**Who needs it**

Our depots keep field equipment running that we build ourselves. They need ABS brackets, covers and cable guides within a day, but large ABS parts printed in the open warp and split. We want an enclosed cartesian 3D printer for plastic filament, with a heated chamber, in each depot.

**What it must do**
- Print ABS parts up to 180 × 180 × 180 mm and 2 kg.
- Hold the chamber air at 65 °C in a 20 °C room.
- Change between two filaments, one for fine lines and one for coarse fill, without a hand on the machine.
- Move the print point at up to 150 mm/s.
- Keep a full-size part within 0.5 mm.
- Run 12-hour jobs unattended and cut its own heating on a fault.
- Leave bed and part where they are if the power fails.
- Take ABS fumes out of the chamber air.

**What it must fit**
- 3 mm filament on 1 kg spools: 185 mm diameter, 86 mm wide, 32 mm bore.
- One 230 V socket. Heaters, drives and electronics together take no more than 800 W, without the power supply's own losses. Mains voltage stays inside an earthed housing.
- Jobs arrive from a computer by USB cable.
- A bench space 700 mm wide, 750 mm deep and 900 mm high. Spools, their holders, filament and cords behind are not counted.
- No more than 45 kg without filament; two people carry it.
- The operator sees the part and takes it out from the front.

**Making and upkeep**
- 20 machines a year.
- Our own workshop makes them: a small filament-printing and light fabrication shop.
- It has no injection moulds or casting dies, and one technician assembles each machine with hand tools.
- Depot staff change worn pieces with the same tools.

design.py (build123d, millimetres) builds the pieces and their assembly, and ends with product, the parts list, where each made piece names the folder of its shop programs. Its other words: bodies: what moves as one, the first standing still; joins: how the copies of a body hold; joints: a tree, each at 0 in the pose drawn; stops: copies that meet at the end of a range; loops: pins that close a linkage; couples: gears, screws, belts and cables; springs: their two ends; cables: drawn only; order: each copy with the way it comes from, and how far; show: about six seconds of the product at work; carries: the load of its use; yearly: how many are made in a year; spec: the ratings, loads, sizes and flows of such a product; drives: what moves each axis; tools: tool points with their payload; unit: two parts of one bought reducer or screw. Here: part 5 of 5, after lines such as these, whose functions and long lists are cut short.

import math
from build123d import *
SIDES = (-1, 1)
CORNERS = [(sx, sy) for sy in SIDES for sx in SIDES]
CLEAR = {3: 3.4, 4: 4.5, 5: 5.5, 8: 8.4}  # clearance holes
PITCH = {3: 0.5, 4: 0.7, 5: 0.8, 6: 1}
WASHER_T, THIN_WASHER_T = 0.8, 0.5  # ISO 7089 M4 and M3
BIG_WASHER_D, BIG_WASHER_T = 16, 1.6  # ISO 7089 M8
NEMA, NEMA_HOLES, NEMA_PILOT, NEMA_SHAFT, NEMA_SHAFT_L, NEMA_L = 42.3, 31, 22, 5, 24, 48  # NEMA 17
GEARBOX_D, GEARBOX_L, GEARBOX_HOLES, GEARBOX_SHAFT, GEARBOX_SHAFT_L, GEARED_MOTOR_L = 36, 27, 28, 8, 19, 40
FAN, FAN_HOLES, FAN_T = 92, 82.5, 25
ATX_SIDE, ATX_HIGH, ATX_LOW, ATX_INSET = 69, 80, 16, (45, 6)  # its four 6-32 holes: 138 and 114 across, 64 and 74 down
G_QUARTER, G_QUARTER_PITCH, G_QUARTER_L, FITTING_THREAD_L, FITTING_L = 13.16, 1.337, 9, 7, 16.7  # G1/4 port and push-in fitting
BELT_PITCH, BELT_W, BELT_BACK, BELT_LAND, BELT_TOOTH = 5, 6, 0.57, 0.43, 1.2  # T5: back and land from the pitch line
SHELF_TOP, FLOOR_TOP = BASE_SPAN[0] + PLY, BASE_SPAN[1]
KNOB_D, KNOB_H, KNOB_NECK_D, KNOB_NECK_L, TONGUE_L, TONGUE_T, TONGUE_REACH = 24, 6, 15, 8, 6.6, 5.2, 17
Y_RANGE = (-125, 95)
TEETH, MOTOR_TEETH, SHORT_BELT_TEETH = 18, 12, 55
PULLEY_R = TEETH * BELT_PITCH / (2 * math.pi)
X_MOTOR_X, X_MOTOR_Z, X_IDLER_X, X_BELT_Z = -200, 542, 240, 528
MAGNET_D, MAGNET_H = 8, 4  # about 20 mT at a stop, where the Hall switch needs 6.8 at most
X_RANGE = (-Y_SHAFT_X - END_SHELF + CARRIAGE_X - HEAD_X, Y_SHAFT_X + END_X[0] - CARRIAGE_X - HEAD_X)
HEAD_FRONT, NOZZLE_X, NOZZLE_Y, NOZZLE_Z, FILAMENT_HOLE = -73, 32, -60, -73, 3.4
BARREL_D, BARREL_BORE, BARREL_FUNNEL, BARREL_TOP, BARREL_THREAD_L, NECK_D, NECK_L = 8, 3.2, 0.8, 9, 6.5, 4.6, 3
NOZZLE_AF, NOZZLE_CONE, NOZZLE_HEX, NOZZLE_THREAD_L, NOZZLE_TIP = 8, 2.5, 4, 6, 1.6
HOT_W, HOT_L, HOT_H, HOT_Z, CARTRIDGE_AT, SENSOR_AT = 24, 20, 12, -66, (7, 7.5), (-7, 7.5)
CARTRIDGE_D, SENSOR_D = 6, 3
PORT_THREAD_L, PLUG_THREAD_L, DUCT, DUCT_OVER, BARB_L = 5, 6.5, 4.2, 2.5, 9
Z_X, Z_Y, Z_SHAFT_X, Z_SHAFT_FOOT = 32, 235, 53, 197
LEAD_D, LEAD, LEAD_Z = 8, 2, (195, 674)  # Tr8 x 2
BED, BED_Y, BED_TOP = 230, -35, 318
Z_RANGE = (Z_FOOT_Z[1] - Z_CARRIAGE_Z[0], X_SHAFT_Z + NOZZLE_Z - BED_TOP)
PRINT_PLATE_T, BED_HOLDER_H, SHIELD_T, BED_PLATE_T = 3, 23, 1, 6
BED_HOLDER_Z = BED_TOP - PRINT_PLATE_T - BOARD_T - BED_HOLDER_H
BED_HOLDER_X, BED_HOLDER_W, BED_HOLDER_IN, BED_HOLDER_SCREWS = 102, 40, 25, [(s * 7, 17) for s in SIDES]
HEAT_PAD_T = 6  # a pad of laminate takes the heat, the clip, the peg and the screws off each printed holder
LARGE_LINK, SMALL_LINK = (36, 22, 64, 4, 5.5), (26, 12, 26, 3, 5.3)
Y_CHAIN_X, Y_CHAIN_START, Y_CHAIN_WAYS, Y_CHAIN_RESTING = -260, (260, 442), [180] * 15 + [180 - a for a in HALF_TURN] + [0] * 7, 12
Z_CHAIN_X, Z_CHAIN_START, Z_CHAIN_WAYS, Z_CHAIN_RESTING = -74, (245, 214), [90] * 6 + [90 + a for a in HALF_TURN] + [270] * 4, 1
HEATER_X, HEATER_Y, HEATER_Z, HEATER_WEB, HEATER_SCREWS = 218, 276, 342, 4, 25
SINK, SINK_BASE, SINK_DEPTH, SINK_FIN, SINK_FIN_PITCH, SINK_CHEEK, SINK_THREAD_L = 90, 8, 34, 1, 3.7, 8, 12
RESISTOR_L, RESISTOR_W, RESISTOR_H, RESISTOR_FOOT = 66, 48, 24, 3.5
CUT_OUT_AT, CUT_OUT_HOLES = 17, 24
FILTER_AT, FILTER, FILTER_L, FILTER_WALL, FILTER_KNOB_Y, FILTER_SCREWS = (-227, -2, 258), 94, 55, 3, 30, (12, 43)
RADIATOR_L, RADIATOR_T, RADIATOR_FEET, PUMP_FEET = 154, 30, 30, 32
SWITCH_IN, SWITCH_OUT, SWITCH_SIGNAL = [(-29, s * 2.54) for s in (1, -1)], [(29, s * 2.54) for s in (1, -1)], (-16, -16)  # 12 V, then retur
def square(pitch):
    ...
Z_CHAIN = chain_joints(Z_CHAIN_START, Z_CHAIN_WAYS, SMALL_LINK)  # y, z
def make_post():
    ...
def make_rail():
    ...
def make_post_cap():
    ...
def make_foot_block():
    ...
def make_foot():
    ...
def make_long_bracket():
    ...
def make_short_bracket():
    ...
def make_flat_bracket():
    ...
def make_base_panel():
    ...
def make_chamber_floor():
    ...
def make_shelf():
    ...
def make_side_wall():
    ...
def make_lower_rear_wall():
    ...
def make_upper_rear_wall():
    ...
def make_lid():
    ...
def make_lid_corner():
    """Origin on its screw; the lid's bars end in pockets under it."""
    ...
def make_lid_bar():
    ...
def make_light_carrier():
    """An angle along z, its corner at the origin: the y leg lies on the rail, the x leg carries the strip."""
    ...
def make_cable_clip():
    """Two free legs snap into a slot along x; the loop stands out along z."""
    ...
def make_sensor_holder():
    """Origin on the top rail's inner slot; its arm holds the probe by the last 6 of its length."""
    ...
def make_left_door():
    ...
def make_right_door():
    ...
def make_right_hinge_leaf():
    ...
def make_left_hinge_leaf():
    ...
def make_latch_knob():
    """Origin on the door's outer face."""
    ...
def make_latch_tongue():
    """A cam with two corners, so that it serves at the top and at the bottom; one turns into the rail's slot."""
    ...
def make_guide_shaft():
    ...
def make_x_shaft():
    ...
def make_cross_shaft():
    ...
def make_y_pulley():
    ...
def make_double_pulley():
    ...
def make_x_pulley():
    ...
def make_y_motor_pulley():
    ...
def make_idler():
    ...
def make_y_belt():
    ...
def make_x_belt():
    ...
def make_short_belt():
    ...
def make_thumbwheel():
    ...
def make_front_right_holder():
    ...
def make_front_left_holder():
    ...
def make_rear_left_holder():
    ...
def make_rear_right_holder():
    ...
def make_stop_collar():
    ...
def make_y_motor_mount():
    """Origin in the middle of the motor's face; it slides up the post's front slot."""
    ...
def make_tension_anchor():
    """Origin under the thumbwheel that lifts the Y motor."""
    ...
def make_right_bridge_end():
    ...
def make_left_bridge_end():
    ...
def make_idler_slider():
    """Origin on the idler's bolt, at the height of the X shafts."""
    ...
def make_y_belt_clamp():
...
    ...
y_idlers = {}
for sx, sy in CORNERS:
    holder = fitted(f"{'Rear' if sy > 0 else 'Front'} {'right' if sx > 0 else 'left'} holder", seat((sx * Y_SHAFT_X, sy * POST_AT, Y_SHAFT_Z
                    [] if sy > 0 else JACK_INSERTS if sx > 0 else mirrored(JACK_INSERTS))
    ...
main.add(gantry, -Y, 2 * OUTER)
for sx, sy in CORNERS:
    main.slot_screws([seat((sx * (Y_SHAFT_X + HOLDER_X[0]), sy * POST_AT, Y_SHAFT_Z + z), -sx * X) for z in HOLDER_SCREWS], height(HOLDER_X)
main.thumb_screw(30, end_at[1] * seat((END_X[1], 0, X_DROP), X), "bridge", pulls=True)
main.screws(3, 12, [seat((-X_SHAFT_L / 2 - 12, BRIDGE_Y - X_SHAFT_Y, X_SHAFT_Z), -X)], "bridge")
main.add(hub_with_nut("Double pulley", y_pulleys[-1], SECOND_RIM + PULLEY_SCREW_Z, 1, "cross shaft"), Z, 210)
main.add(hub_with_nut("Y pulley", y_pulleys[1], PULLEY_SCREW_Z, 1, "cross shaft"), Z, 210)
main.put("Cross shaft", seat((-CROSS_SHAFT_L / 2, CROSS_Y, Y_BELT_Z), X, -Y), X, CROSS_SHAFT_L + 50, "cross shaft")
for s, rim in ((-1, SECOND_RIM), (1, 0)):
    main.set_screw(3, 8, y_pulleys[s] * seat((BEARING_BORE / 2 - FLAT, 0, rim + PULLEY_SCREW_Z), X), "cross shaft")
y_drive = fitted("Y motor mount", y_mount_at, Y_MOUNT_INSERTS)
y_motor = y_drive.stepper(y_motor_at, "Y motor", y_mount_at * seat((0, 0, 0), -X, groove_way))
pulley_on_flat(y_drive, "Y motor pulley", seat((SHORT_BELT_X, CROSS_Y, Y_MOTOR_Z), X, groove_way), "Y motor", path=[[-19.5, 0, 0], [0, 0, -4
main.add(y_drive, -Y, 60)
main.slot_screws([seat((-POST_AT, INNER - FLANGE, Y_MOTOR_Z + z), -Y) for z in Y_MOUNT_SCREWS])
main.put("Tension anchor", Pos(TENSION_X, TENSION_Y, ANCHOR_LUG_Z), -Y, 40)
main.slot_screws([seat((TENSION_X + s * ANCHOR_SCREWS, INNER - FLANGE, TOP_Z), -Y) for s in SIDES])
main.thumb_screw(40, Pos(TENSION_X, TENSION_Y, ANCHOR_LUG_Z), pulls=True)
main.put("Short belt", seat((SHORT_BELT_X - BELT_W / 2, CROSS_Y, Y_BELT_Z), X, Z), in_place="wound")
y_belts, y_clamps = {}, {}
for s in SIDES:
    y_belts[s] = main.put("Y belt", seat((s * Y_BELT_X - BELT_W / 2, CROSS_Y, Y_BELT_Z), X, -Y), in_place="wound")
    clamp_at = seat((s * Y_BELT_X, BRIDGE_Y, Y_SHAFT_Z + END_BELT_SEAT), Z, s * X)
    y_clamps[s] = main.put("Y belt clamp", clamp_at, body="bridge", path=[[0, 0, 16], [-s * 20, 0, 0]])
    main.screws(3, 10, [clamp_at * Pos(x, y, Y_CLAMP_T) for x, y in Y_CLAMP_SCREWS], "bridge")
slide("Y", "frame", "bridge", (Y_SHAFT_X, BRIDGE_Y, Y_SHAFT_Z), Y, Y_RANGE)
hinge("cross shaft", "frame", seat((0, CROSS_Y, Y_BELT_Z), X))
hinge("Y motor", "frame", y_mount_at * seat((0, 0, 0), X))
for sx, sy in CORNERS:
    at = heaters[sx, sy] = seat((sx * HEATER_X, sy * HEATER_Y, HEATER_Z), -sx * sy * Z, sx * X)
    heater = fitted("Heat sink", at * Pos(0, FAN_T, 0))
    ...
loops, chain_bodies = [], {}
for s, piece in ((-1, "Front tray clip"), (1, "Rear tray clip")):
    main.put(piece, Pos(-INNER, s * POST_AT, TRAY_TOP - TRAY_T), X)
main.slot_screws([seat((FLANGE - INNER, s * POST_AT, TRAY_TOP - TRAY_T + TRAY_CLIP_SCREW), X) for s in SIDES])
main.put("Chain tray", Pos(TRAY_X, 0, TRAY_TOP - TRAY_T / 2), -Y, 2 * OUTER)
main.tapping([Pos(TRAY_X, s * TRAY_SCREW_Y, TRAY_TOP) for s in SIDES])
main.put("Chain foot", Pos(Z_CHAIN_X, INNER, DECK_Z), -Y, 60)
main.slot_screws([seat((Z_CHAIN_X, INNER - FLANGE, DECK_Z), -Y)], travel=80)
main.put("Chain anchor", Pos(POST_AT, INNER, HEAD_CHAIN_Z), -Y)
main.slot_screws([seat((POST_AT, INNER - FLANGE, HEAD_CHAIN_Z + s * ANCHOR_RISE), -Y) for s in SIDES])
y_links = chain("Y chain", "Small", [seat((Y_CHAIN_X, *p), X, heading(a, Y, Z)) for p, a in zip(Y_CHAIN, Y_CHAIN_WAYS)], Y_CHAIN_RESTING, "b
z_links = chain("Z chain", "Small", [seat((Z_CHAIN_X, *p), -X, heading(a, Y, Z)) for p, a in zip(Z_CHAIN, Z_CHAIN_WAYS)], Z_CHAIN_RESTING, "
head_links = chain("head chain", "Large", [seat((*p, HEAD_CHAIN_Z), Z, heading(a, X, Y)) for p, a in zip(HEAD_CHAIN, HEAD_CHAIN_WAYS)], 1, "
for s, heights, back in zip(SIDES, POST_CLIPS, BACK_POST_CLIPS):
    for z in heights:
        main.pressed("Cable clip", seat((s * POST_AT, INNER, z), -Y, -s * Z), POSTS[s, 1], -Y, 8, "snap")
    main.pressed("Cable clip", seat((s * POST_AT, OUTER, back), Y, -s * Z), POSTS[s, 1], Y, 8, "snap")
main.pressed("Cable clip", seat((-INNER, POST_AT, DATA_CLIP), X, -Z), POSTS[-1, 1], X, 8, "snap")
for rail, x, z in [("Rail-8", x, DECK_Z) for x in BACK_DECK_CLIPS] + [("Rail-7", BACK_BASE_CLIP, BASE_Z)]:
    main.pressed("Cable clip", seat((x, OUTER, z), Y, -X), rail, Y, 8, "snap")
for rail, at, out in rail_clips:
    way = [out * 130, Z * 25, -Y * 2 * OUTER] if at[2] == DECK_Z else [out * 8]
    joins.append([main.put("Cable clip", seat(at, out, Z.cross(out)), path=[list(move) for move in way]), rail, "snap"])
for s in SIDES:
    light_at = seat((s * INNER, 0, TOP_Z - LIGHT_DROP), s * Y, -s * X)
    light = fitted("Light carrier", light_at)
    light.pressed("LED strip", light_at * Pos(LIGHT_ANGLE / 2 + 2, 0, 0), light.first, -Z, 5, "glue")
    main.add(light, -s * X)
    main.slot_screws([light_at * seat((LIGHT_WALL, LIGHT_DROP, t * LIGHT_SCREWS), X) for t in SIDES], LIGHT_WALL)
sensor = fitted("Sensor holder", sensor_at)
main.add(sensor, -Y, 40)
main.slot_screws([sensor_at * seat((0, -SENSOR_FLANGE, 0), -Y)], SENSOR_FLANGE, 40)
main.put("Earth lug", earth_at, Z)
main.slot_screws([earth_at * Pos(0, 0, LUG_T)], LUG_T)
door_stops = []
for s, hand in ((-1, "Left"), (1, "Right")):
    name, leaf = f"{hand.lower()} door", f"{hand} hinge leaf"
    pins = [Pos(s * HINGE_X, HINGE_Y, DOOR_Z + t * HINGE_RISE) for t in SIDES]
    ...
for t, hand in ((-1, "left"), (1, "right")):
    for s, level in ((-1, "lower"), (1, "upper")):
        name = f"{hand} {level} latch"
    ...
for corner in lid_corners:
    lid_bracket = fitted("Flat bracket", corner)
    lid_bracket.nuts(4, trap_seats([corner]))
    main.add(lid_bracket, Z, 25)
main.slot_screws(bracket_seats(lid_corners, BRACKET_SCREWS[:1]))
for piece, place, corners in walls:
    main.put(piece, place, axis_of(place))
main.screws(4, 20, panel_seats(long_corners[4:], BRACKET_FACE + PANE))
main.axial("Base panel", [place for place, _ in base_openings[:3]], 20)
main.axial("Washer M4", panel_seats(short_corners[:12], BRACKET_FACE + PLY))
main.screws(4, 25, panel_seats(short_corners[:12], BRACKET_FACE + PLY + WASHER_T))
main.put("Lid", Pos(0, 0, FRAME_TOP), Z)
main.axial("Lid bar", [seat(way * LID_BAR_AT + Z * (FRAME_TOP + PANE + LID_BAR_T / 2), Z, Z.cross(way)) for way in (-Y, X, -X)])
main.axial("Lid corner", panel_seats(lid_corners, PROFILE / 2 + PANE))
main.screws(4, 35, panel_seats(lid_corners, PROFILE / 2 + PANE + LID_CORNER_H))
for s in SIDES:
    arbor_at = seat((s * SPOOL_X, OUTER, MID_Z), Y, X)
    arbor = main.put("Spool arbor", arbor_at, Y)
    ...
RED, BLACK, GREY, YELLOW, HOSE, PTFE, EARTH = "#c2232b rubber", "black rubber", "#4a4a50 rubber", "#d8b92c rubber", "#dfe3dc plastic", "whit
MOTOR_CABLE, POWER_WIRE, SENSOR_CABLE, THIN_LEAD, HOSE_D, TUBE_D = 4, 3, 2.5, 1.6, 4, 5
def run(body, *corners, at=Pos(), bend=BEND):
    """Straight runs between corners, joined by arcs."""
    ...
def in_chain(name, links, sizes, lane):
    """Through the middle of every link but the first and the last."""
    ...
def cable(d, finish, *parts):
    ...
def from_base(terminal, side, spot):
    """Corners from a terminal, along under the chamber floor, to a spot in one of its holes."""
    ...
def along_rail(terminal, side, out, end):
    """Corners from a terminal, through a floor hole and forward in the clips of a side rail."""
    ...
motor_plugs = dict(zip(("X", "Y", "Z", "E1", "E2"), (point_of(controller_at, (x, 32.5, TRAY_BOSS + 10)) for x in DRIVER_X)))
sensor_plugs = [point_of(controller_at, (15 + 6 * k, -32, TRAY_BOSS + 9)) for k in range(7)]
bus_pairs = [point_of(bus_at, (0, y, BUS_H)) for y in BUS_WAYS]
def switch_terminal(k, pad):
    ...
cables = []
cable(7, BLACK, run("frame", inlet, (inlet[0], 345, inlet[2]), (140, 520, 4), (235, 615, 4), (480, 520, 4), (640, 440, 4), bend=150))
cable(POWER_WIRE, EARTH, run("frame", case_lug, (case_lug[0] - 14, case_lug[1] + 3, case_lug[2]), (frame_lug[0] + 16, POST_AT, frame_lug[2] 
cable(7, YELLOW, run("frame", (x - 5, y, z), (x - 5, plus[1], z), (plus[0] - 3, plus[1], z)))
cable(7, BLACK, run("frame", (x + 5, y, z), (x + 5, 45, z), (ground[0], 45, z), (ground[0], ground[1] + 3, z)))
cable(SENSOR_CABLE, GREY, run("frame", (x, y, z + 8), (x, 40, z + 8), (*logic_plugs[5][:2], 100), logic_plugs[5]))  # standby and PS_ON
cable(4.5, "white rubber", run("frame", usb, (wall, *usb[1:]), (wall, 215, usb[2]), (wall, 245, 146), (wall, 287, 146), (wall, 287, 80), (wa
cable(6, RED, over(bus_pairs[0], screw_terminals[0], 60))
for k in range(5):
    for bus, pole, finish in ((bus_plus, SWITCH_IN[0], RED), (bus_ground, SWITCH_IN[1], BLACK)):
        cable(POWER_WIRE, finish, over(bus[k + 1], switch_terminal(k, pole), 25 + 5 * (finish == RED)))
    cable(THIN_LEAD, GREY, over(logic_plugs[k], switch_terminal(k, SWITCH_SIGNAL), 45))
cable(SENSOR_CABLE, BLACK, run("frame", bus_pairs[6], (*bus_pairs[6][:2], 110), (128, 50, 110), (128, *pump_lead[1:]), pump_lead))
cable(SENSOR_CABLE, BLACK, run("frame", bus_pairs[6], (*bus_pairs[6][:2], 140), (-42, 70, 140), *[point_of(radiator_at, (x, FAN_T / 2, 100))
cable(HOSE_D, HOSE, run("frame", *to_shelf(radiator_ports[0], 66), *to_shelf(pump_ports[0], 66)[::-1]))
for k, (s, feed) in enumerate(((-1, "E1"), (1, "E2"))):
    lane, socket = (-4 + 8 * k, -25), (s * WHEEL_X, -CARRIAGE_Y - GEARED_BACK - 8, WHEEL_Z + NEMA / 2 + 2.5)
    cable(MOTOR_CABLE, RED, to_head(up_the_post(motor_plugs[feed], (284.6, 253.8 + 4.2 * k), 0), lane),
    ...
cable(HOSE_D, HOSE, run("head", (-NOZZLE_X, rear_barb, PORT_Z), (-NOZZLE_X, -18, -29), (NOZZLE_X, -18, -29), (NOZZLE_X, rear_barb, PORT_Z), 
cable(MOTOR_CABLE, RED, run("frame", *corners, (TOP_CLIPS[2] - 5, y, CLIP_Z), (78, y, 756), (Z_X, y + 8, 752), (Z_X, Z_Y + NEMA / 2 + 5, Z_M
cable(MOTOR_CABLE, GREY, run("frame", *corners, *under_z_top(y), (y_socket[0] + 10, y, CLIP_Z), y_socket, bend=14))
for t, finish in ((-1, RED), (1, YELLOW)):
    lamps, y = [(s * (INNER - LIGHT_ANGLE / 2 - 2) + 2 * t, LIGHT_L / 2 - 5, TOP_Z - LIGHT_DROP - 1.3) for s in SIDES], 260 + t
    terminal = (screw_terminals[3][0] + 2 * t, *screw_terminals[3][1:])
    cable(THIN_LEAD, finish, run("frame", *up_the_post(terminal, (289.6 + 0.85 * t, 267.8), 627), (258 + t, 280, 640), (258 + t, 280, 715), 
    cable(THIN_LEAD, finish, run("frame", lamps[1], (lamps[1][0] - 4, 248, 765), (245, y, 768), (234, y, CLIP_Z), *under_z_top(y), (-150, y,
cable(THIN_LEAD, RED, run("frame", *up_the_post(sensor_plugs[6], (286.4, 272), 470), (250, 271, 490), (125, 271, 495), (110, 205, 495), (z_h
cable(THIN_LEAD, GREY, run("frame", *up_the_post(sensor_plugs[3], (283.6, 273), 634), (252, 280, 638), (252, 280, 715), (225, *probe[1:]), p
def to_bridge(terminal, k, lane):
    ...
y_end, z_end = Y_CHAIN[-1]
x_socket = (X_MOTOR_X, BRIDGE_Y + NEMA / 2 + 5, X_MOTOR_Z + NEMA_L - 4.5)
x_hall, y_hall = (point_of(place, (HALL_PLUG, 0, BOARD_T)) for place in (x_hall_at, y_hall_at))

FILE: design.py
for k, (terminal, lane, d, finish, corners) in enumerate((
        (motor_plugs["X"], 0, MOTOR_CABLE, RED, [(Y_CHAIN_X, 100, z_end), (X_MOTOR_X - 5, 100, 545), (X_MOTOR_X, 100, x_socket[2]), x_socket]),
        (sensor_plugs[4], 4, SENSOR_CABLE, RED, [(Y_CHAIN_X + 4, 68, z_end), (-226, 68, 502), (-210, -28, 505), (x_hall[0], -28, x_hall[2]), x_hall]),
        (sensor_plugs[5], -4, SENSOR_CABLE, GREY, [(Y_CHAIN_X - 4, 95, z_end), (-286, 95, 545), (-286, 88, 601), (*y_hall[:2], 601), y_hall]))):
    cable(d, finish, to_bridge(terminal, k, lane), run("bridge", (Y_CHAIN_X + lane, y_end - 24, z_end), *corners))

for k, (terminal, lane, d, finish, pole) in enumerate(((switch_terminal(4, SWITCH_OUT[0]), -1.6, POWER_WIRE, RED, BED_TERMINALS[0]), (switch_terminal(4, SWITCH_OUT[1]), 1.6, POWER_WIRE, RED, BED_TERMINALS[1]),
                                                      (sensor_plugs[2], 4.4, THIN_LEAD, GREY, BED_TERMINALS[2]))):
    corners, x, y = from_base(terminal, -1, (-8, 10 - 4 * k))
    track, floor, tip = Z_CHAIN_X + lane, FLOOR_TOP + 5, (Z_X + pole[0], BED_Y + pole[1], BED_HOLDER_Z + BED_HOLDER_H - BED_PLUG[2] / 2)
    cable(d, finish, run("frame", *corners, (x, y, floor), (-200, 264 - 4 * k, floor), (-140, 264 - 4 * k, floor), (track, Z_CHAIN_START[0], floor), (track, Z_CHAIN_START[0], 238), bend=11),
          in_chain("Z chain", z_links, SMALL_LINK, (0, -lane)),
          run("bed", (track, Z_CHAIN[-1][0], Z_CHAIN[-2][1] - 2), (track, Z_CHAIN[-1][0], 248), (track + 12, 122, 248), (track + 16, 116, 300), (tip[0], 104, tip[2]), tip))

# ---------------------------------------------------------------- chamber heaters and fans
for k, (sx, sy) in enumerate(CORNERS):
    y_tab, y_stud, x_tab = sy * (HEATER_Y - FAN_T - CUT_OUT_AT), sy * (HEATER_Y - FAN_T - SINK_DEPTH - RESISTOR_H / 2), sx * (HEATER_X + SINK / 2 + 18)
    tabs, studs = [(x_tab, y_tab, HEATER_Z + s * 5) for s in SIDES], [(sx * HEATER_X, y_stud, HEATER_Z + s * (RESISTOR_L / 2 + 11)) for s in SIDES]
    lead, low = (sx * (HEATER_X + FAN / 2 + 0.5), sy * (HEATER_Y - FAN_T / 2), HEATER_Z - 12), HEATER_Z - 66
    ends = [[(x_tab - 4 * sx, y_tab, low), tabs[0]], [(sx * 270, y_tab - 10 * sy, low), (*studs[0][:2], low), studs[0]], [(sx * 270, lead[1], low - 20), (sx * 270, lead[1], lead[2] - 12), lead]]
    for n, (terminal, d, finish) in enumerate(((switch_terminal(k, SWITCH_OUT[0]), POWER_WIRE, RED), (switch_terminal(k, SWITCH_OUT[1]), POWER_WIRE, RED), (bus_pairs[7], MOTOR_CABLE, BLACK))):
        if sy < 0:
            corners = along_rail(terminal, sx, 265 - 3.6 * n, (-228, -215, -246)[n])
        else:
            corners, x, y = from_base(terminal, sx, (-12 + 4 * (n == 2), -4 - 4 * n + 22 * (n == 2)))
            corners.append((x, y, 215))
        cable(d, finish, run("frame", *corners, *ends[n], bend=14))
    cable(POWER_WIRE, RED, run("frame", tabs[1], (x_tab, y_tab, HEATER_Z + 64), (*studs[1][:2], HEATER_Z + 64), studs[1]))
filter_lead = (FILTER_AT[0] - 20, FILTER_AT[1] - FAN_T / 2, FILTER_AT[2] - FAN / 2)
cable(SENSOR_CABLE, BLACK, run("frame", *along_rail(bus_pairs[7], -1, 253.6, 10), (*filter_lead[:2], FLOOR_TOP + 3), filter_lead, bend=14))


def copies(piece, shape):
    return [place * shape for place in places[piece]]


if __name__ == "__main__":
    assembly = Compound(children=[
        *copies("Post", make_post()),  # Post
        *copies("Rail", make_rail()),  # Rail
        *copies("Long bracket", make_long_bracket()),  # Long bracket
        *copies("Slot nut", make_slot_nut()),  # Slot nut
        *copies("Short bracket", make_short_bracket()),  # Short bracket
        *copies("Flat bracket", make_flat_bracket()),  # Flat bracket
        *copies("Post cap", make_post_cap()),  # Post cap
        *copies("Foot block", make_foot_block()),  # Foot block
        *copies("Foot", make_foot()),  # Foot
        *copies("Shelf", make_shelf()),  # Shelf
        *copies("Supply", make_supply()),  # Supply
        *copies("Supply bracket", make_supply_bracket()),  # Supply bracket
        *copies("Case screw", make_case_screw(CASE_SCREW_L)),  # Case screw
        *copies("Earth lug", make_earth_lug()),  # Earth lug
        *copies("Earth screw", make_case_screw(EARTH_SCREW_L)),  # Earth screw
        *copies("Radiator", make_radiator()),  # Radiator
        *copies("Radiator fan frame", make_radiator_fan_frame()),  # Radiator fan frame
        *copies("Radiator impeller", make_radiator_impeller()),  # Radiator impeller
        *copies("Radiator bracket", make_radiator_bracket()),  # Radiator bracket
        *copies("Push-in fitting", make_push_in_fitting()),  # Push-in fitting
        *copies("Pump", make_pump()),  # Pump
        *copies("Reservoir", make_reservoir()),  # Reservoir
        *copies("Bus", make_bus()),  # Bus
        *copies("Switch tray", make_switch_tray()),  # Switch tray
        *copies("Controller tray", make_controller_tray()),  # Controller tray
        *copies("Switch board", make_switch_board()),  # Switch board
        *copies("Controller", make_controller()),  # Controller
        *copies("Chamber floor", make_chamber_floor()),  # Chamber floor
        *copies("Grommet", make_grommet()),  # Grommet
        *copies("Filter box", make_filter_box()),  # Filter box
        *copies("Carbon cartridge", make_carbon_cartridge()),  # Carbon cartridge
        *copies("Filter lid", make_filter_lid()),  # Filter lid
        *copies("Thumbwheel", make_thumbwheel()),  # Thumbwheel
        *copies("Filter fan frame", make_filter_fan_frame()),  # Filter fan frame
        *copies("Filter impeller", make_filter_impeller()),  # Filter impeller
        *copies("Z foot", make_z_foot()),  # Z foot
        *copies("Screw bearing outer ring", make_screw_bearing_outer_ring()),  # Screw bearing outer ring
        *copies("Screw bearing inner ring", make_screw_bearing_inner_ring()),  # Screw bearing inner ring
        *copies("Bearing outer ring", make_bearing_outer_ring()),  # Bearing outer ring
        *copies("Bearing inner ring", make_bearing_inner_ring()),  # Bearing inner ring
        *copies("Guide shaft", make_guide_shaft()),  # Guide shaft
        *copies("Bed carriage", make_bed_carriage()),  # Bed carriage
        *copies("Linear bushing", make_linear_bushing()),  # Linear bushing
        *copies("Magnet", make_magnet()),  # Magnet
        *copies("Lead nut", make_lead_nut()),  # Lead nut
        *copies("Lead screw", make_lead_screw()),  # Lead screw
        *copies("Bed arm", make_bed_arm()),  # Bed arm
        *copies("Arm plug", make_arm_plug()),  # Arm plug
        *copies("Side level block", make_side_level_block()),  # Side level block
        *copies("Chain hanger", make_chain_hanger()),  # Chain hanger
        *copies("Front level block", make_front_level_block()),  # Front level block
        *copies("Bed spring", make_bed_spring()),  # Bed spring
        *copies("Bed plate", make_bed_plate()),  # Bed plate
        *copies("Heat shield", make_heat_shield()),  # Heat shield
        *copies("Bed holder", make_bed_holder()),  # Bed holder
        *copies("Bed insulation", make_bed_insulation()),  # Bed insulation
        *copies("Bed peg", make_bed_peg()),  # Bed peg
        *copies("Heat pad", make_heat_pad()),  # Heat pad
        *copies("Bed heater", make_bed_heater()),  # Bed heater
        *copies("Print plate", make_print_plate()),  # Print plate
        *copies("Foldback clip", make_foldback_clip()),  # Foldback clip
        *copies("Z steady", make_z_steady()),  # Z steady
        *copies("Hall board", make_hall_board()),  # Hall board
        *copies("Z bearing block", make_z_bearing_block()),  # Z bearing block
        *copies("Screw hub", make_screw_hub()),  # Screw hub
        *copies("Spider", make_spider()),  # Spider
        *copies("Z motor plate", make_z_motor_plate()),  # Z motor plate
        *copies("Motor front", make_motor_front()),  # Motor front
        *copies("Motor stator", make_motor_stator()),  # Motor stator
        *copies("Motor back", make_motor_back()),  # Motor back
        *copies("Motor shaft", make_motor_shaft()),  # Motor shaft
        *copies("Motor hub", make_motor_hub()),  # Motor hub
        *copies("Z top", make_z_top()),  # Z top
        *copies("Head carriage", make_head_carriage()),  # Head carriage
        *copies("Left extruder body", make_left_extruder_body()),  # Left extruder body
        *copies("Gearbox", make_gearbox()),  # Gearbox
        *copies("Geared motor", make_geared_motor()),  # Geared motor
        *copies("Gearbox shaft", make_gearbox_shaft()),  # Gearbox shaft
        *copies("Drive wheel", make_drive_wheel()),  # Drive wheel
        *copies("Motor cooler", make_motor_cooler()),  # Motor cooler
        *copies("Barb", make_barb()),  # Barb
        *copies("Left idler lever", make_left_idler_lever()),  # Left idler lever
        *copies("Lever pin", make_lever_pin()),  # Lever pin
        *copies("Pivot sleeve", make_pivot_sleeve()),  # Pivot sleeve
        *copies("Lever spring", make_lever_spring()),  # Lever spring
        *copies("Barrel", make_barrel()),  # Barrel
        *copies("Cold block", make_cold_block()),  # Cold block
        *copies("Barrel sleeve", make_barrel_sleeve()),  # Barrel sleeve
        *copies("Heater block", make_heater_block()),  # Heater block
        *copies("Fine nozzle", make_fine_nozzle()),  # Fine nozzle
        *copies("Cartridge heater", make_cartridge_heater()),  # Cartridge heater
        *copies("Thermistor", make_thermistor()),  # Thermistor
        *copies("Left barrel clamp", make_left_barrel_clamp()),  # Left barrel clamp
        *copies("Clamp plate", make_clamp_plate()),  # Clamp plate
        *copies("Right extruder body", make_right_extruder_body()),  # Right extruder body
        *copies("Right idler lever", make_right_idler_lever()),  # Right idler lever
        *copies("Coarse nozzle", make_coarse_nozzle()),  # Coarse nozzle
        *copies("Right barrel clamp", make_right_barrel_clamp()),  # Right barrel clamp
        *copies("Hose guide", make_hose_guide()),  # Hose guide
        *copies("Hose clamp", make_hose_clamp()),  # Hose clamp
        *copies("Chain tower", make_chain_tower()),  # Chain tower
        *copies("Head plug", make_head_plug()),  # Head plug
        *copies("X shaft", make_x_shaft()),  # X shaft
        *copies("Left bridge end", make_left_bridge_end()),  # Left bridge end
        *copies("Right bridge end", make_right_bridge_end()),  # Right bridge end
        *copies("X pulley", make_x_pulley()),  # X pulley
        *copies("Idler slider", make_idler_slider()),  # Idler slider
        *copies("Idler", make_idler()),  # Idler
        *copies("X belt", make_x_belt()),  # X belt
        *copies("X belt clamp", make_x_belt_clamp()),  # X belt clamp
        *copies("Stop collar", make_stop_collar()),  # Stop collar
        *copies("Front left holder", make_front_left_holder()),  # Front left holder
        *copies("Idler spacer", make_idler_spacer()),  # Idler spacer
        *copies("Front right holder", make_front_right_holder()),  # Front right holder
        *copies("Rear left holder", make_rear_left_holder()),  # Rear left holder
        *copies("Rear right holder", make_rear_right_holder()),  # Rear right holder
        *copies("Double pulley", make_double_pulley()),  # Double pulley
        *copies("Y pulley", make_y_pulley()),  # Y pulley
        *copies("Cross shaft", make_cross_shaft()),  # Cross shaft
        *copies("Y motor mount", make_y_motor_mount()),  # Y motor mount
        *copies("Y motor pulley", make_y_motor_pulley()),  # Y motor pulley
        *copies("Tension anchor", make_tension_anchor()),  # Tension anchor
        *copies("Short belt", make_short_belt()),  # Short belt
        *copies("Y belt", make_y_belt()),  # Y belt
        *copies("Y belt clamp", make_y_belt_clamp()),  # Y belt clamp
        *copies("Heat sink", make_heat_sink()),  # Heat sink
        *copies("Resistor", make_resistor()),  # Resistor
        *copies("Cut-out", make_cut_out()),  # Cut-out
        *copies("Heater fan frame", make_heater_fan_frame()),  # Heater fan frame
        *copies("Heater impeller", make_heater_impeller()),  # Heater impeller
        *copies("Heater bracket", make_heater_bracket()),  # Heater bracket
        *copies("Front tray clip", make_front_tray_clip()),  # Front tray clip
        *copies("Rear tray clip", make_rear_tray_clip()),  # Rear tray clip
        *copies("Chain tray", make_chain_tray()),  # Chain tray
        *copies("Chain foot", make_chain_foot()),  # Chain foot
        *copies("Chain anchor", make_chain_anchor()),  # Chain anchor
        *copies("Small end link", make_small_end_link()),  # Small end link
        *copies("Small link", make_small_link()),  # Small link
        *copies("Large end link", make_large_end_link()),  # Large end link
        *copies("Large link", make_large_link()),  # Large link
        *copies("Cable clip", make_cable_clip()),  # Cable clip
        *copies("Light carrier", make_light_carrier()),  # Light carrier
        *copies("LED strip", make_led_strip()),  # LED strip
        *copies("Sensor holder", make_sensor_holder()),  # Sensor holder
        *copies("Chamber sensor", make_chamber_sensor()),  # Chamber sensor
        *copies("Left door", make_left_door()),  # Left door
        *copies("Left hinge leaf", make_left_hinge_leaf()),  # Left hinge leaf
        *copies("Hinge washer", make_washer(4.3, 9, 0.5)),  # Hinge washer
        *copies("Right door", make_right_door()),  # Right door
        *copies("Right hinge leaf", make_right_hinge_leaf()),  # Right hinge leaf
        *copies("Latch tongue", make_latch_tongue()),  # Latch tongue
        *copies("Latch washer", make_washer(10.5, KNOB_NECK_D, 0.5)),  # Latch washer
        *copies("Latch knob", make_latch_knob()),  # Latch knob
        *copies("Side wall", make_side_wall()),  # Side wall
        *copies("Lower rear wall", make_lower_rear_wall()),  # Lower rear wall
        *copies("Upper rear wall", make_upper_rear_wall()),  # Upper rear wall
        *copies("Base panel", make_base_panel()),  # Base panel
        *copies("Lid", make_lid()),  # Lid
        *copies("Lid bar", make_lid_bar()),  # Lid bar
        *copies("Lid corner", make_lid_corner()),  # Lid corner
        *copies("Spool arbor", make_spool_arbor()),  # Spool arbor
        *copies("Spool", make_spool()),  # Spool
        *copies("Filament", make_filament()),  # Filament
        *copies("Cap screw M3x5", make_cap_screw(3, 5)),  # Cap screw M3x5
        *copies("Cap screw M3x8", make_cap_screw(3, 8)),  # Cap screw M3x8
        *copies("Cap screw M3x10", make_cap_screw(3, 10)),  # Cap screw M3x10
        *copies("Cap screw M3x12", make_cap_screw(3, 12)),  # Cap screw M3x12
        *copies("Cap screw M3x16", make_cap_screw(3, 16)),  # Cap screw M3x16
        *copies("Cap screw M3x25", make_cap_screw(3, 25)),  # Cap screw M3x25
        *copies("Cap screw M3x30", make_cap_screw(3, 30)),  # Cap screw M3x30
        *copies("Cap screw M3x45", make_cap_screw(3, 45)),  # Cap screw M3x45
        *copies("Cap screw M3x50", make_cap_screw(3, 50)),  # Cap screw M3x50
        *copies("Cap screw M3x55", make_cap_screw(3, 55)),  # Cap screw M3x55
        *copies("Cap screw M4x6", make_cap_screw(4, 6)),  # Cap screw M4x6
        *copies("Cap screw M4x8", make_cap_screw(4, 8)),  # Cap screw M4x8
        *copies("Cap screw M4x10", make_cap_screw(4, 10)),  # Cap screw M4x10
        *copies("Cap screw M4x14", make_cap_screw(4, 14)),  # Cap screw M4x14
        *copies("Cap screw M4x16", make_cap_screw(4, 16)),  # Cap screw M4x16
        *copies("Cap screw M4x20", make_cap_screw(4, 20)),  # Cap screw M4x20
        *copies("Cap screw M4x25", make_cap_screw(4, 25)),  # Cap screw M4x25
        *copies("Cap screw M4x30", make_cap_screw(4, 30)),  # Cap screw M4x30
        *copies("Cap screw M4x35", make_cap_screw(4, 35)),  # Cap screw M4x35
        *copies("Cap screw M4x40", make_cap_screw(4, 40)),  # Cap screw M4x40
        *copies("Cap screw M4x60", make_cap_screw(4, 60)),  # Cap screw M4x60
        *copies("Cap screw M5x20", make_cap_screw(5, 20)),  # Cap screw M5x20
        *copies("Cap screw M5x40", make_cap_screw(5, 40)),  # Cap screw M5x40
        *copies("Stainless screw M4x35", make_cap_screw(4, 35)),  # Stainless screw M4x35
        *copies("Hex bolt M4x16", make_hex_bolt(4, 16)),  # Hex bolt M4x16
        *copies("Hex bolt M4x20", make_hex_bolt(4, 20)),  # Hex bolt M4x20
        *copies("Hex bolt M4x30", make_hex_bolt(4, 30)),  # Hex bolt M4x30
        *copies("Hex bolt M4x40", make_hex_bolt(4, 40)),  # Hex bolt M4x40
        *copies("Hex bolt M8x30", make_hex_bolt(8, 30)),  # Hex bolt M8x30
        *copies("Insert M3", make_insert(3)),  # Insert M3
        *copies("Insert M4", make_insert(4)),  # Insert M4
        *copies("Lock nut M3", make_nut(3, 1.6)),  # Lock nut M3
        *copies("Lock nut M4", make_nut(4, 1.8)),  # Lock nut M4
        *copies("Lock nut M8", make_nut(8, 2.4)),  # Lock nut M8
        *copies("Nut M3", make_nut(3)),  # Nut M3
        *copies("Nut M4", make_nut(4)),  # Nut M4
        *copies("Set screw M3x4", make_set_screw(3, 4)),  # Set screw M3x4
        *copies("Set screw M3x6", make_set_screw(3, 6)),  # Set screw M3x6
        *copies("Set screw M3x8", make_set_screw(3, 8)),  # Set screw M3x8
        *copies("Set screw M3x10", make_set_screw(3, 10)),  # Set screw M3x10
        *copies("Set screw M3x12", make_set_screw(3, 12)),  # Set screw M3x12
        *copies("Set screw M5x5", make_set_screw(5, 5)),  # Set screw M5x5
        *copies("Tapping screw", make_tapping_screw()),  # Tapping screw
        *copies("Thin nut M5", make_thin_nut()),  # Thin nut M5
        *copies("Washer M3", make_washer(3.2, 7, THIN_WASHER_T)),  # Washer M3
        *copies("Washer M4", make_washer(4.3, 9, WASHER_T)),  # Washer M4
        *copies("Washer M8", make_washer(CLEAR[8], BIG_WASHER_D, BIG_WASHER_T)),  # Washer M8
    ])

# ================================================================ product
IVORY = "#f2efdf plastic"


def made(material, finish, *names, **more):
    return {name: {"folder": name.lower().replace(" ", "_"), "material": material, "finish": finish, **more} for name in names}


def bought(name, material, finish, grams, **more):
    return {"bought": name, "material": material, "finish": finish, "grams": grams, **more}


def thread(d, start, end, male=False, pitch=None):
    return {"male": male, "d": d, "pitch": pitch or PITCH[d], "from": list(start), "to": list(end)}


def ports(spots, y):
    return [thread(G_QUARTER, (x, y, z), (x, y + G_QUARTER_L, z), False, G_QUARTER_PITCH) for x, z in spots]


STEPPER = "NEMA stepper motor 17, 42 x 48, D shaft 5, 0.55 N m, 1.2 A"
GEARED = "NEMA 17 stepper motor 42 x 40, 1.2 A, with planetary gearbox 5.18:1, shaft 8 with flat"
LEAD_SET = "lead screw Tr8 x 2, 479 long, both ends turned to journals of 5, with flanged brass nut"
HEATER_FAN, FILTER_FAN, RADIATOR_FAN = (f"{fan}, brushless motor 12 V {watts} W" for fan, watts in (("round-frame fan 92 x 25", 2), ("axial fan 92 x 92 x 25", 2), ("axial fan 120 x 120 x 25 with finger guard", 3)))
PUMP_UNIT, REEL = "coolant pump 12 V 6 W, ports G1/4, with reservoir", "spool of 3 mm ABS filament, 1 kg"
STANDARDS = {"Cap screw": "ISO4762", "Set screw": "ISO4026", "Hex bolt": "ISO4017", "Nut": "ISO4032", "Lock nut": "ISO10511", "Thin nut": "ISO4035", "Washer": "ISO7089"}

pieces = {
    **made("aluminium 6063-T6", "aluminium", "Post", "Rail", "Lid bar", "Light carrier", "Bed arm", "Chain tray", "Heat sink"),
    **made("aluminium 6061-T6", "aluminium", "Cold block", "Motor cooler"),
    **made("aluminium 6061-T6", "aluminium", "Heater block", threads=[thread(6, (0, 0, 0), (0, 0, HOT_H))] + [thread(3, (x, 0, 0), (x, 0, z - d / 2)) for (x, z), d in ((CARTRIDGE_AT, CARTRIDGE_D), (SENSOR_AT, SENSOR_D))]),
    **made("aluminium 5052-H32", "black paint", "Bed plate"),
    **made("aluminium 5052-H32", "aluminium", "Heat shield"),
    **made("stainless steel 304", "stainless steel", "Clamp plate"),
    **made("stainless steel 303", "stainless steel", "Barrel", threads=[thread(6, (0, 0, 0), (0, 0, BARREL_THREAD_L), True)]),
    **made("brass C360", "brass", "Fine nozzle", "Coarse nozzle", threads=[thread(6, (0, 0, NOZZLE_L), (0, 0, NOZZLE_L - NOZZLE_THREAD_L + NOZZLE_RELIEF), True)]),
    **made("brass C360", "brass", "Drive wheel"),
    **made("hardened shaft steel", "chrome", "Guide shaft", "X shaft", "Cross shaft"),
    **made("spring steel", "blackened steel", "Lever spring"),
    **made("spring steel", "zinc steel", "Bed spring"),
    **made("plywood", "maple", "Base panel", "Chamber floor", "Shelf"),
    **made("acrylic", "clear", "Side wall", "Lower rear wall", "Upper rear wall", "Lid", "Left door", "Right door"),
    **made("phenolic laminate", "#15171a plastic", "Print plate"),
    **made("phenolic laminate", "#5a3418 plastic", "Heat pad", threads=[thread(3, (x, y, 0), (x, y, HEAT_PAD_T)) for x, y in BED_HOLDER_SCREWS]),
    **made("foam", "black rubber", "Bed insulation"),
    **made("silicone", "white rubber", "Spider"),
    **made("FR4", "#b3261e plastic", "Hall board"),
    **made("FR4", "#1f6b3a plastic", "Switch board"),
    **made("ABS", IVORY, "Long bracket", "Short bracket", "Flat bracket", "Post cap", "Foot block", "Foot", "Lid corner", "Cable clip", "Spool arbor",
           "Left hinge leaf", "Right hinge leaf", "Latch knob", "Latch tongue", "Thumbwheel",
           "Front left holder", "Front right holder", "Rear left holder", "Rear right holder", "Stop collar", "Y motor mount", "Tension anchor",
           "Y pulley", "Double pulley", "Y motor pulley", "X pulley", "Idler", "Idler slider", "Y belt clamp", "X belt clamp", "Left bridge end", "Right bridge end",
           "Head carriage", "Left extruder body", "Right extruder body", "Left idler lever", "Right idler lever", "Left barrel clamp", "Right barrel clamp", "Hose guide", "Hose clamp", "Chain tower",
           "Z foot", "Z steady", "Z bearing block", "Z motor plate", "Z top", "Screw hub", "Motor hub", "Bed carriage", "Front level block", "Side level block", "Arm plug", "Bed holder",
           "Large link", "Large end link", "Small link", "Small end link", "Chain anchor", "Chain foot", "Chain hanger", "Front tray clip", "Rear tray clip",
           "Heater bracket", "Filter box", "Filter lid", "Supply bracket", "Radiator bracket", "Switch tray", "Controller tray"),
    **made("ABS", "black plastic", "Sensor holder"),
    **{name: {"bought": f"{STANDARDS[kind]} {size}", "finish": "zinc steel"} for name in places for kind, _, size in [name.rpartition(" ")] if kind in STANDARDS},
    "Stainless screw M4x35": {"bought": "ISO4762 M4x35", "material": "stainless steel 304", "finish": "stainless steel"},
    "Insert M3": {"bought": "INSERT M3x4"},
    "Insert M4": {"bought": "INSERT M4x6"},
    "Tapping screw": {"bought": "TAPPING 2.9x9.5"},
    "Latch washer": bought("wave spring washer 10.5 x 15, light series, 25 N as fitted", "spring steel", "zinc steel", 0.3, flexible=True),
    "Hinge washer": bought("wave spring washer 4.3 x 9, light series, 40 N as fitted", "spring steel", "zinc steel", 0.1, flexible=True),
    "Pivot sleeve": bought("spacer sleeve 3.2 x 4.5 x 21", "brass", "brass", 1.4),
    "Idler spacer": bought("spacer ring 8.4 x 12 x 0.5", "mild steel", "zinc steel", 0.2),
    "Grommet": bought("rubber grommet for a 48 mm hole, 48 x 44, 6 mm panel", "silicone", "#e2d6bf rubber", 6),
    "Lever pin": {"bought": "ISO2338 8x16"},
    "Bed peg": {"bought": "ISO2338 3x8"},
    "Magnet": {"bought": f"MAGNET {MAGNET_D}x{MAGNET_H}"},
    "Bearing outer ring": {"bought": "BEARING 608"},
    "Bearing inner ring": {"bought": "BEARING 608"},
    "Screw bearing outer ring": {"bought": "BEARING 625"},
    "Screw bearing inner ring": {"bought": "BEARING 625"},
    "Slot nut": bought("sliding nut for profile 20, slot 6, M4", "mild steel", "zinc steel", 2.4, threads=[thread(4, (0, 0, 1.3), (0, 0, -3.1))]),
    "Case screw": bought("socket cap screw 6-32 UNC x 3/8", "mild steel", "zinc steel", 1.2, threads=[thread(CASE_THREAD, (0, 0, 0), (0, 0, -CASE_SCREW_L), True, CASE_PITCH)]),
    "Earth screw": bought("socket cap screw 6-32 UNC x 1/4", "mild steel", "zinc steel", 1, threads=[thread(CASE_THREAD, (0, 0, 0), (0, 0, -EARTH_SCREW_L), True, CASE_PITCH)]),
    "Linear bushing": bought("linear ball bush 12 x 21 x 30, standard, 410 N", "bearing steel", "blackened steel", 32),
    "Motor front": bought(STEPPER, "die-cast aluminium", "aluminium", 30, threads=[thread(3, (x, y, 0), (x, y, -4.5)) for x, y in square(NEMA_HOLES)]),
    "Motor stator": bought(STEPPER, "laminated steel", "black paint", 305),
    "Motor back": bought(STEPPER, "die-cast aluminium", "aluminium", 30),
    "Motor shaft": bought(STEPPER, "stainless steel 303", "ground steel", 5),
    "Gearbox": bought(GEARED, "steel", "blackened steel", 160, threads=[thread(3, (x, y, 0), (x, y, -5)) for x, y in square(GEARBOX_HOLES / math.sqrt(2))]),
    "Geared motor": bought(GEARED, "laminated steel", "black paint", 280, threads=[thread(3, (x, y, -GEARBOX_L - MOTOR_CAP), (x, y, -GEARBOX_L)) for x, y in MOTOR_TIES]),
    "Gearbox shaft": bought(GEARED, "steel", "ground steel", 11),
    "Lead screw": bought(LEAD_SET, "steel", "blackened steel", 150),
    "Lead nut": bought(LEAD_SET, "brass", "brass", 12),
    "Y belt": bought("timing belt T5, 6 wide, polyurethane with steel cords, cut to 230 teeth", "rubber", "#cfc9a5 plastic", 16, flexible=True),
    "X belt": bought("timing belt T5, 6 wide, polyurethane with steel cords, cut to 194 teeth", "rubber", "#cfc9a5 plastic", 14, flexible=True),
    "Short belt": bought("timing belt T5, 6 wide, polyurethane with steel cords, endless, 55 teeth", "rubber", "#cfc9a5 plastic", 4, flexible=True),
    "Barb": bought("hose barb fitting M5 with a captive sealing ring, hose 4 x 2.5, straight, brass", "brass", "chrome", 2, threads=[thread(5, (0, 0, 0), (0, 0, -4), True)]),
    "Push-in fitting": bought("push-in fitting G1/4 with a captive sealing ring, tube 4, straight, brass", "brass", "chrome", 14, threads=[thread(G_QUARTER, (0, 0, 0), (0, 0, -FITTING_THREAD_L), True, G_QUARTER_PITCH)]),
    "Head plug": bought("pluggable terminal block, 8 poles, pitch 3.5, 8 A, to 105 C, with two keyed plugs of 4 poles", "PA66 and brass", "black plastic", 12),
    "Barrel sleeve": bought("polyimide tape, wound", "polyimide", "#d98e12 plastic", 0.3),
    "Cartridge heater": bought("cartridge heater 6 x 20, 12 V 40 W, its leads sleeved in glass fibre", "stainless steel", "#7a1f1f paint", 4),
    "Thermistor": bought("thermistor cartridge 3 x 20, 100 k, to 300 C", "stainless steel", "#7a1f1f paint", 1),
    "Bed heater": bought("PCB heat bed 230 x 230, etched track of 1.2 ohm, 12 V 120 W, with thermistor, thermal fuse 130 C and keyed plug 15 A", "FR4", "#b3261e plastic", 175),
    "Chamber sensor": bought("thermistor probe 3 x 20 for air, 100 k", "stainless steel", "stainless steel", 1),
    "Earth lug": bought("ring terminal M4 for the earth wire, serrated to bite through paint and anodising", "copper", "zinc steel", 1.5),
    "Foldback clip": bought("foldback clip 25 mm, without its handles", "spring steel", "black paint", 4, flexible=True),
    "Heater fan frame": bought(HEATER_FAN, "PBT", "black plastic", 55),
    "Heater impeller": bought(HEATER_FAN, "PBT", "#c0142c plastic", 35),
    "Filter fan frame": bought(FILTER_FAN, "PBT", "black plastic", 65),
    "Filter impeller": bought(FILTER_FAN, "PBT", "black plastic", 35),
    "Radiator fan frame": bought(RADIATOR_FAN, "PBT", "black plastic", 100),
    "Radiator impeller": bought(RADIATOR_FAN, "PBT", "black plastic", 55),
    "Resistor": bought("aluminium-housed power resistor 1.2 ohm, heater 12 V 120 W on a blown sink", "aluminium", "#c98a1e paint", 115),
    "Cut-out": bought("bimetal disc thermostat, 110 C, opens when hot, thermal cut-out 15 A", "phenolic", "black plastic", 5),
    "Carbon cartridge": bought("activated carbon filter cartridge", "carbon in fleece", "dark grey plastic", 140),
    "LED strip": bought("LED strip 12 V 6 W, white, self-adhesive", "polyimide", "white plastic", 8),
    "Supply": bought("ATX power supply 230 V 1000 W, 12 V 83 A, with mains switch, fuse and IEC cord", "steel", "black paint", 2300,
                     threads=[thread(CASE_THREAD, (x, 0, z), (x, -7, z), False, CASE_PITCH) for x, z in [*SUPPLY_SCREWS, ATX_INSET]]),
    "Radiator": bought("copper radiator 120 mm, ports G1/4", "copper", "black paint", 480,
                       threads=[thread(4, (x, y, z), (x, y + depth, z)) for x, z in RADIATOR_HOLES for y, depth in ((0, -7), (-RADIATOR_T, 7))] + ports(RADIATOR_PORTS, -RADIATOR_T)),
    "Pump": bought(PUMP_UNIT, "PPS", "black plastic", 190, threads=ports(PUMP_PORTS, -PUMP / 2)),
    "Reservoir": bought(PUMP_UNIT, "acrylic", "clear", 40),
    "Controller": bought("3D printer controller board 12 V, with five plug-in stepper drivers 2 A, three heater outputs, fuses, five spare 5 V outputs, PS_ON and USB with its cable", "FR4", "#1d4f9c plastic", 110),

    "Bus": bought("fused distribution block 12 V 100 A, M6 feed studs, 8 ways with blade fuses, and a ground bar", "PA66 and brass", "dark grey plastic", 130),
    "Spool": bought(REEL, "PS", "black plastic", 300, prop=True),
    "Filament": bought(REEL, "ABS", "white plastic", 1000, prop=True),
}

PULLEY_TURN = 360 / (TEETH * BELT_PITCH)  # degrees a millimetre
HOLDING = 0.55  # N m of a stepper; half of it is used, at half its current
X_PUSH, Y_PUSH = 1000 * HOLDING / PULLEY_R, 1000 * HOLDING / PULLEY_R * TEETH / MOTOR_TEETH
nozzles = [point_of(head_at, (s * NOZZLE_X, NOZZLE_Y, NOZZLE_Z)) for s in SIDES]


ROLLING_BEND = 38  # degrees a joint, while a small chain rolls


def rolled(name, ways, resting, shift, free):
    """The hinge angles of a chain whose bend has rolled on by shift; the three free hinges close the loop."""
    first = next(k for k in range(len(ways)) if ways[k] != ways[0])
    drawn = [abs(way - ways[0]) for way in ways]
    bent = [min(max(90 + ROLLING_BEND * (k - first - 1.5 - shift / SMALL_LINK[0]), 0), 180) for k in range(len(ways))] if shift else drawn
    return {f"{name} {k}": round(drawn[k] - drawn[k - 1] - bent[k] + bent[k - 1], 2) for k in range(resting, len(ways)) if k not in free}


LAYER, SQUARE_X, SQUARE_Y = 0.3, (-11, 89), (-65, 35)
PRINT_Z, FILL_X = Z_RANGE[1] - LAYER, [x - 2 * NOZZLE_X for x in SQUARE_X]
show, before = [], (0, 0, 0, 0, 0)
for seconds, *pose in ((0.8, SQUARE_X[0], -15, PRINT_Z, 0, 0), (0.25, SQUARE_X[0], SQUARE_Y[0], PRINT_Z, 45, 0), (0.5, SQUARE_X[1], SQUARE_Y[0], PRINT_Z, 135, 0),
                       (0.5, SQUARE_X[1], SQUARE_Y[1], PRINT_Z, 225, 0), (0.5, SQUARE_X[0], SQUARE_Y[1], PRINT_Z, 315, 0), (0.3, FILL_X[0], SQUARE_Y[1], PRINT_Z, 315, 0),
                       (0.5, FILL_X[1], 10, PRINT_Z, 315, 135), (0.5, FILL_X[0], -15, PRINT_Z, 315, 270), (0.5, FILL_X[1], -40, PRINT_Z, 315, 405), (0.8, 0, 0, 0, 315, 405)):
    parts = math.ceil(max(abs(pose[1] - before[1]), abs(pose[2] - before[2]), 1) / SMALL_LINK[0])
    for k in range(1, parts + 1):
        x, y, z, fine, coarse = (round(a + (b - a) * k / parts, 2) for a, b in zip(before, pose))
        show.append({"seconds": round(seconds / parts, 3), "steady": True,
                     "move": {"X": x, "Y": y, "Z": z, "E1": fine, "E2": coarse, **{f"head chain {n}": 0 for n in range(1, 6)},
                              **rolled("Y chain", Y_CHAIN_WAYS, Y_CHAIN_RESTING, -y / 2, (15, 17, 20)), **rolled("Z chain", Z_CHAIN_WAYS, Z_CHAIN_RESTING, z / 2, (7, 9, 11))}})
    before = pose
show += [{"seconds": 0.3, "move": {f"{hand} {level} latch": 180 for hand in ("left", "right") for level in ("lower", "upper")}}, {"seconds": 0.6, "move": {"left door": 110, "right door": 110}}]

flows = [{"of": "water", "bar": 0.3, "bore": 1.8, "in": point_of(a, (0, 0, BARB_L - 1)), "out": point_of(b, (0, 0, BARB_L - 1))} for a, b in zip(places["Barb"][::2], places["Barb"][1::2])]

product = {
    "name": "3D printer",
    "yearly": 20,
    "pieces": pieces,
    "bodies": bodies,
    "joins": joins,
    "joints": sorted(joints, key=lambda j: (j["name"] != "Y", j["name"] != "X", j["on"] != "frame")),
    "loops": loops,
    "stops": [
        {"joint": "X", "at": X_RANGE[0], "between": ["Head carriage-1", "Left bridge end-1"]},
        {"joint": "X", "at": X_RANGE[1], "between": ["Head carriage-1", "Right bridge end-1"]},
        {"joint": "Y", "at": Y_RANGE[0], "between": ["Right bridge end-1", "Stop collar-3"]},
        {"joint": "Y", "at": Y_RANGE[1], "between": ["Left bridge end-1", "Stop collar-1"]},
        {"joint": "Z", "at": Z_RANGE[0], "between": ["Bed carriage-1", "Z foot-1"]},
        {"joint": "Z", "at": Z_RANGE[1], "between": ["Bed carriage-1", "Z steady-1"]},
        *door_stops, *lever_stops],
    "couples": [
        {"follows": "Z screw", "drive": "Z", "ratio": -360 / LEAD, "between": ["Lead screw-1", "Lead nut-1"], "unit": True},
        {"follows": "X motor", "drive": "X", "ratio": PULLEY_TURN, "between": ["X pulley-1", "X belt clamp-1"], "belt": "X belt-1"},
        {"follows": "X idler", "drive": "X motor", "between": [x_idler, "X pulley-1"], "belt": "X belt-1"},
        {"follows": "cross shaft", "drive": "Y", "ratio": PULLEY_TURN, "between": ["Y pulley-1", y_clamps[1]], "belt": y_belts[1]},
        {"follows": "Y motor", "drive": "cross shaft", "ratio": TEETH / MOTOR_TEETH, "between": ["Y motor pulley-1", "Double pulley-1"], "belt": "Short belt-1"},
        {"follows": "Y idler left", "drive": "Y", "ratio": PULLEY_TURN, "between": [y_idlers[-1], y_clamps[-1]], "belt": y_belts[-1]},
        {"follows": "Y idler left", "drive": "cross shaft", "between": [y_idlers[-1], "Double pulley-1"], "belt": y_belts[-1]},
        {"follows": "Y idler right", "drive": "cross shaft", "between": [y_idlers[1], "Y pulley-1"], "belt": y_belts[1]}],
    "springs": lever_springs,
    # X and Y are driven through the belts of "couples"; a geared extruder motor is one unit, and its gearbox shaft is the moving part.
    "drives": [
        {"joint": "X", "by": x_motor, "rated": round(X_PUSH / 2), "peak": round(X_PUSH), "speed": 150, "brake": False},
        {"joint": "Y", "by": y_motor, "rated": round(Y_PUSH / 2), "peak": round(Y_PUSH), "speed": 150, "brake": False},
        {"joint": "Z", "by": z_motor, "rated": 200, "peak": 400, "speed": 8, "brake": False},  # Tr8 x 2 at an efficiency of 0.25; it locks itself
        *[{"joint": feed, "by": parts, "rated": 1, "peak": 1.9, "speed": 45, "brake": False} for feed, parts in extruder_drives],
        *[{"joint": name, "by": parts, "rated": 0.003, "peak": 0.006, "speed": 10800, "brake": False} for name, parts in fans]],
    "tools": [{"on": "Fine nozzle-1", "at": nozzles[0], "payload_kg": 0}, {"on": "Coarse nozzle-1", "at": nozzles[1], "payload_kg": 0}, {"on": "Print plate-1", "at": [Z_X, BED_Y, BED_TOP], "payload_kg": 2}],  # all that two spools hold
    "carries": [{"on": ["Print plate-1"], "newtons": 20}],
    "cables": cables,
    "order": groups + main.steps,
    "show": show,
    "spec": {"grams": 36000, "volts": 230, "watts": 800, "size": [600, None, 800], "flows": flows,
             "hot": {"Cartridge heater-1": 260, "Cartridge heater-2": 260, "Bed heater-1": 100, **{f"Resistor-{k + 1}": 125 for k in range(4)}}},
}
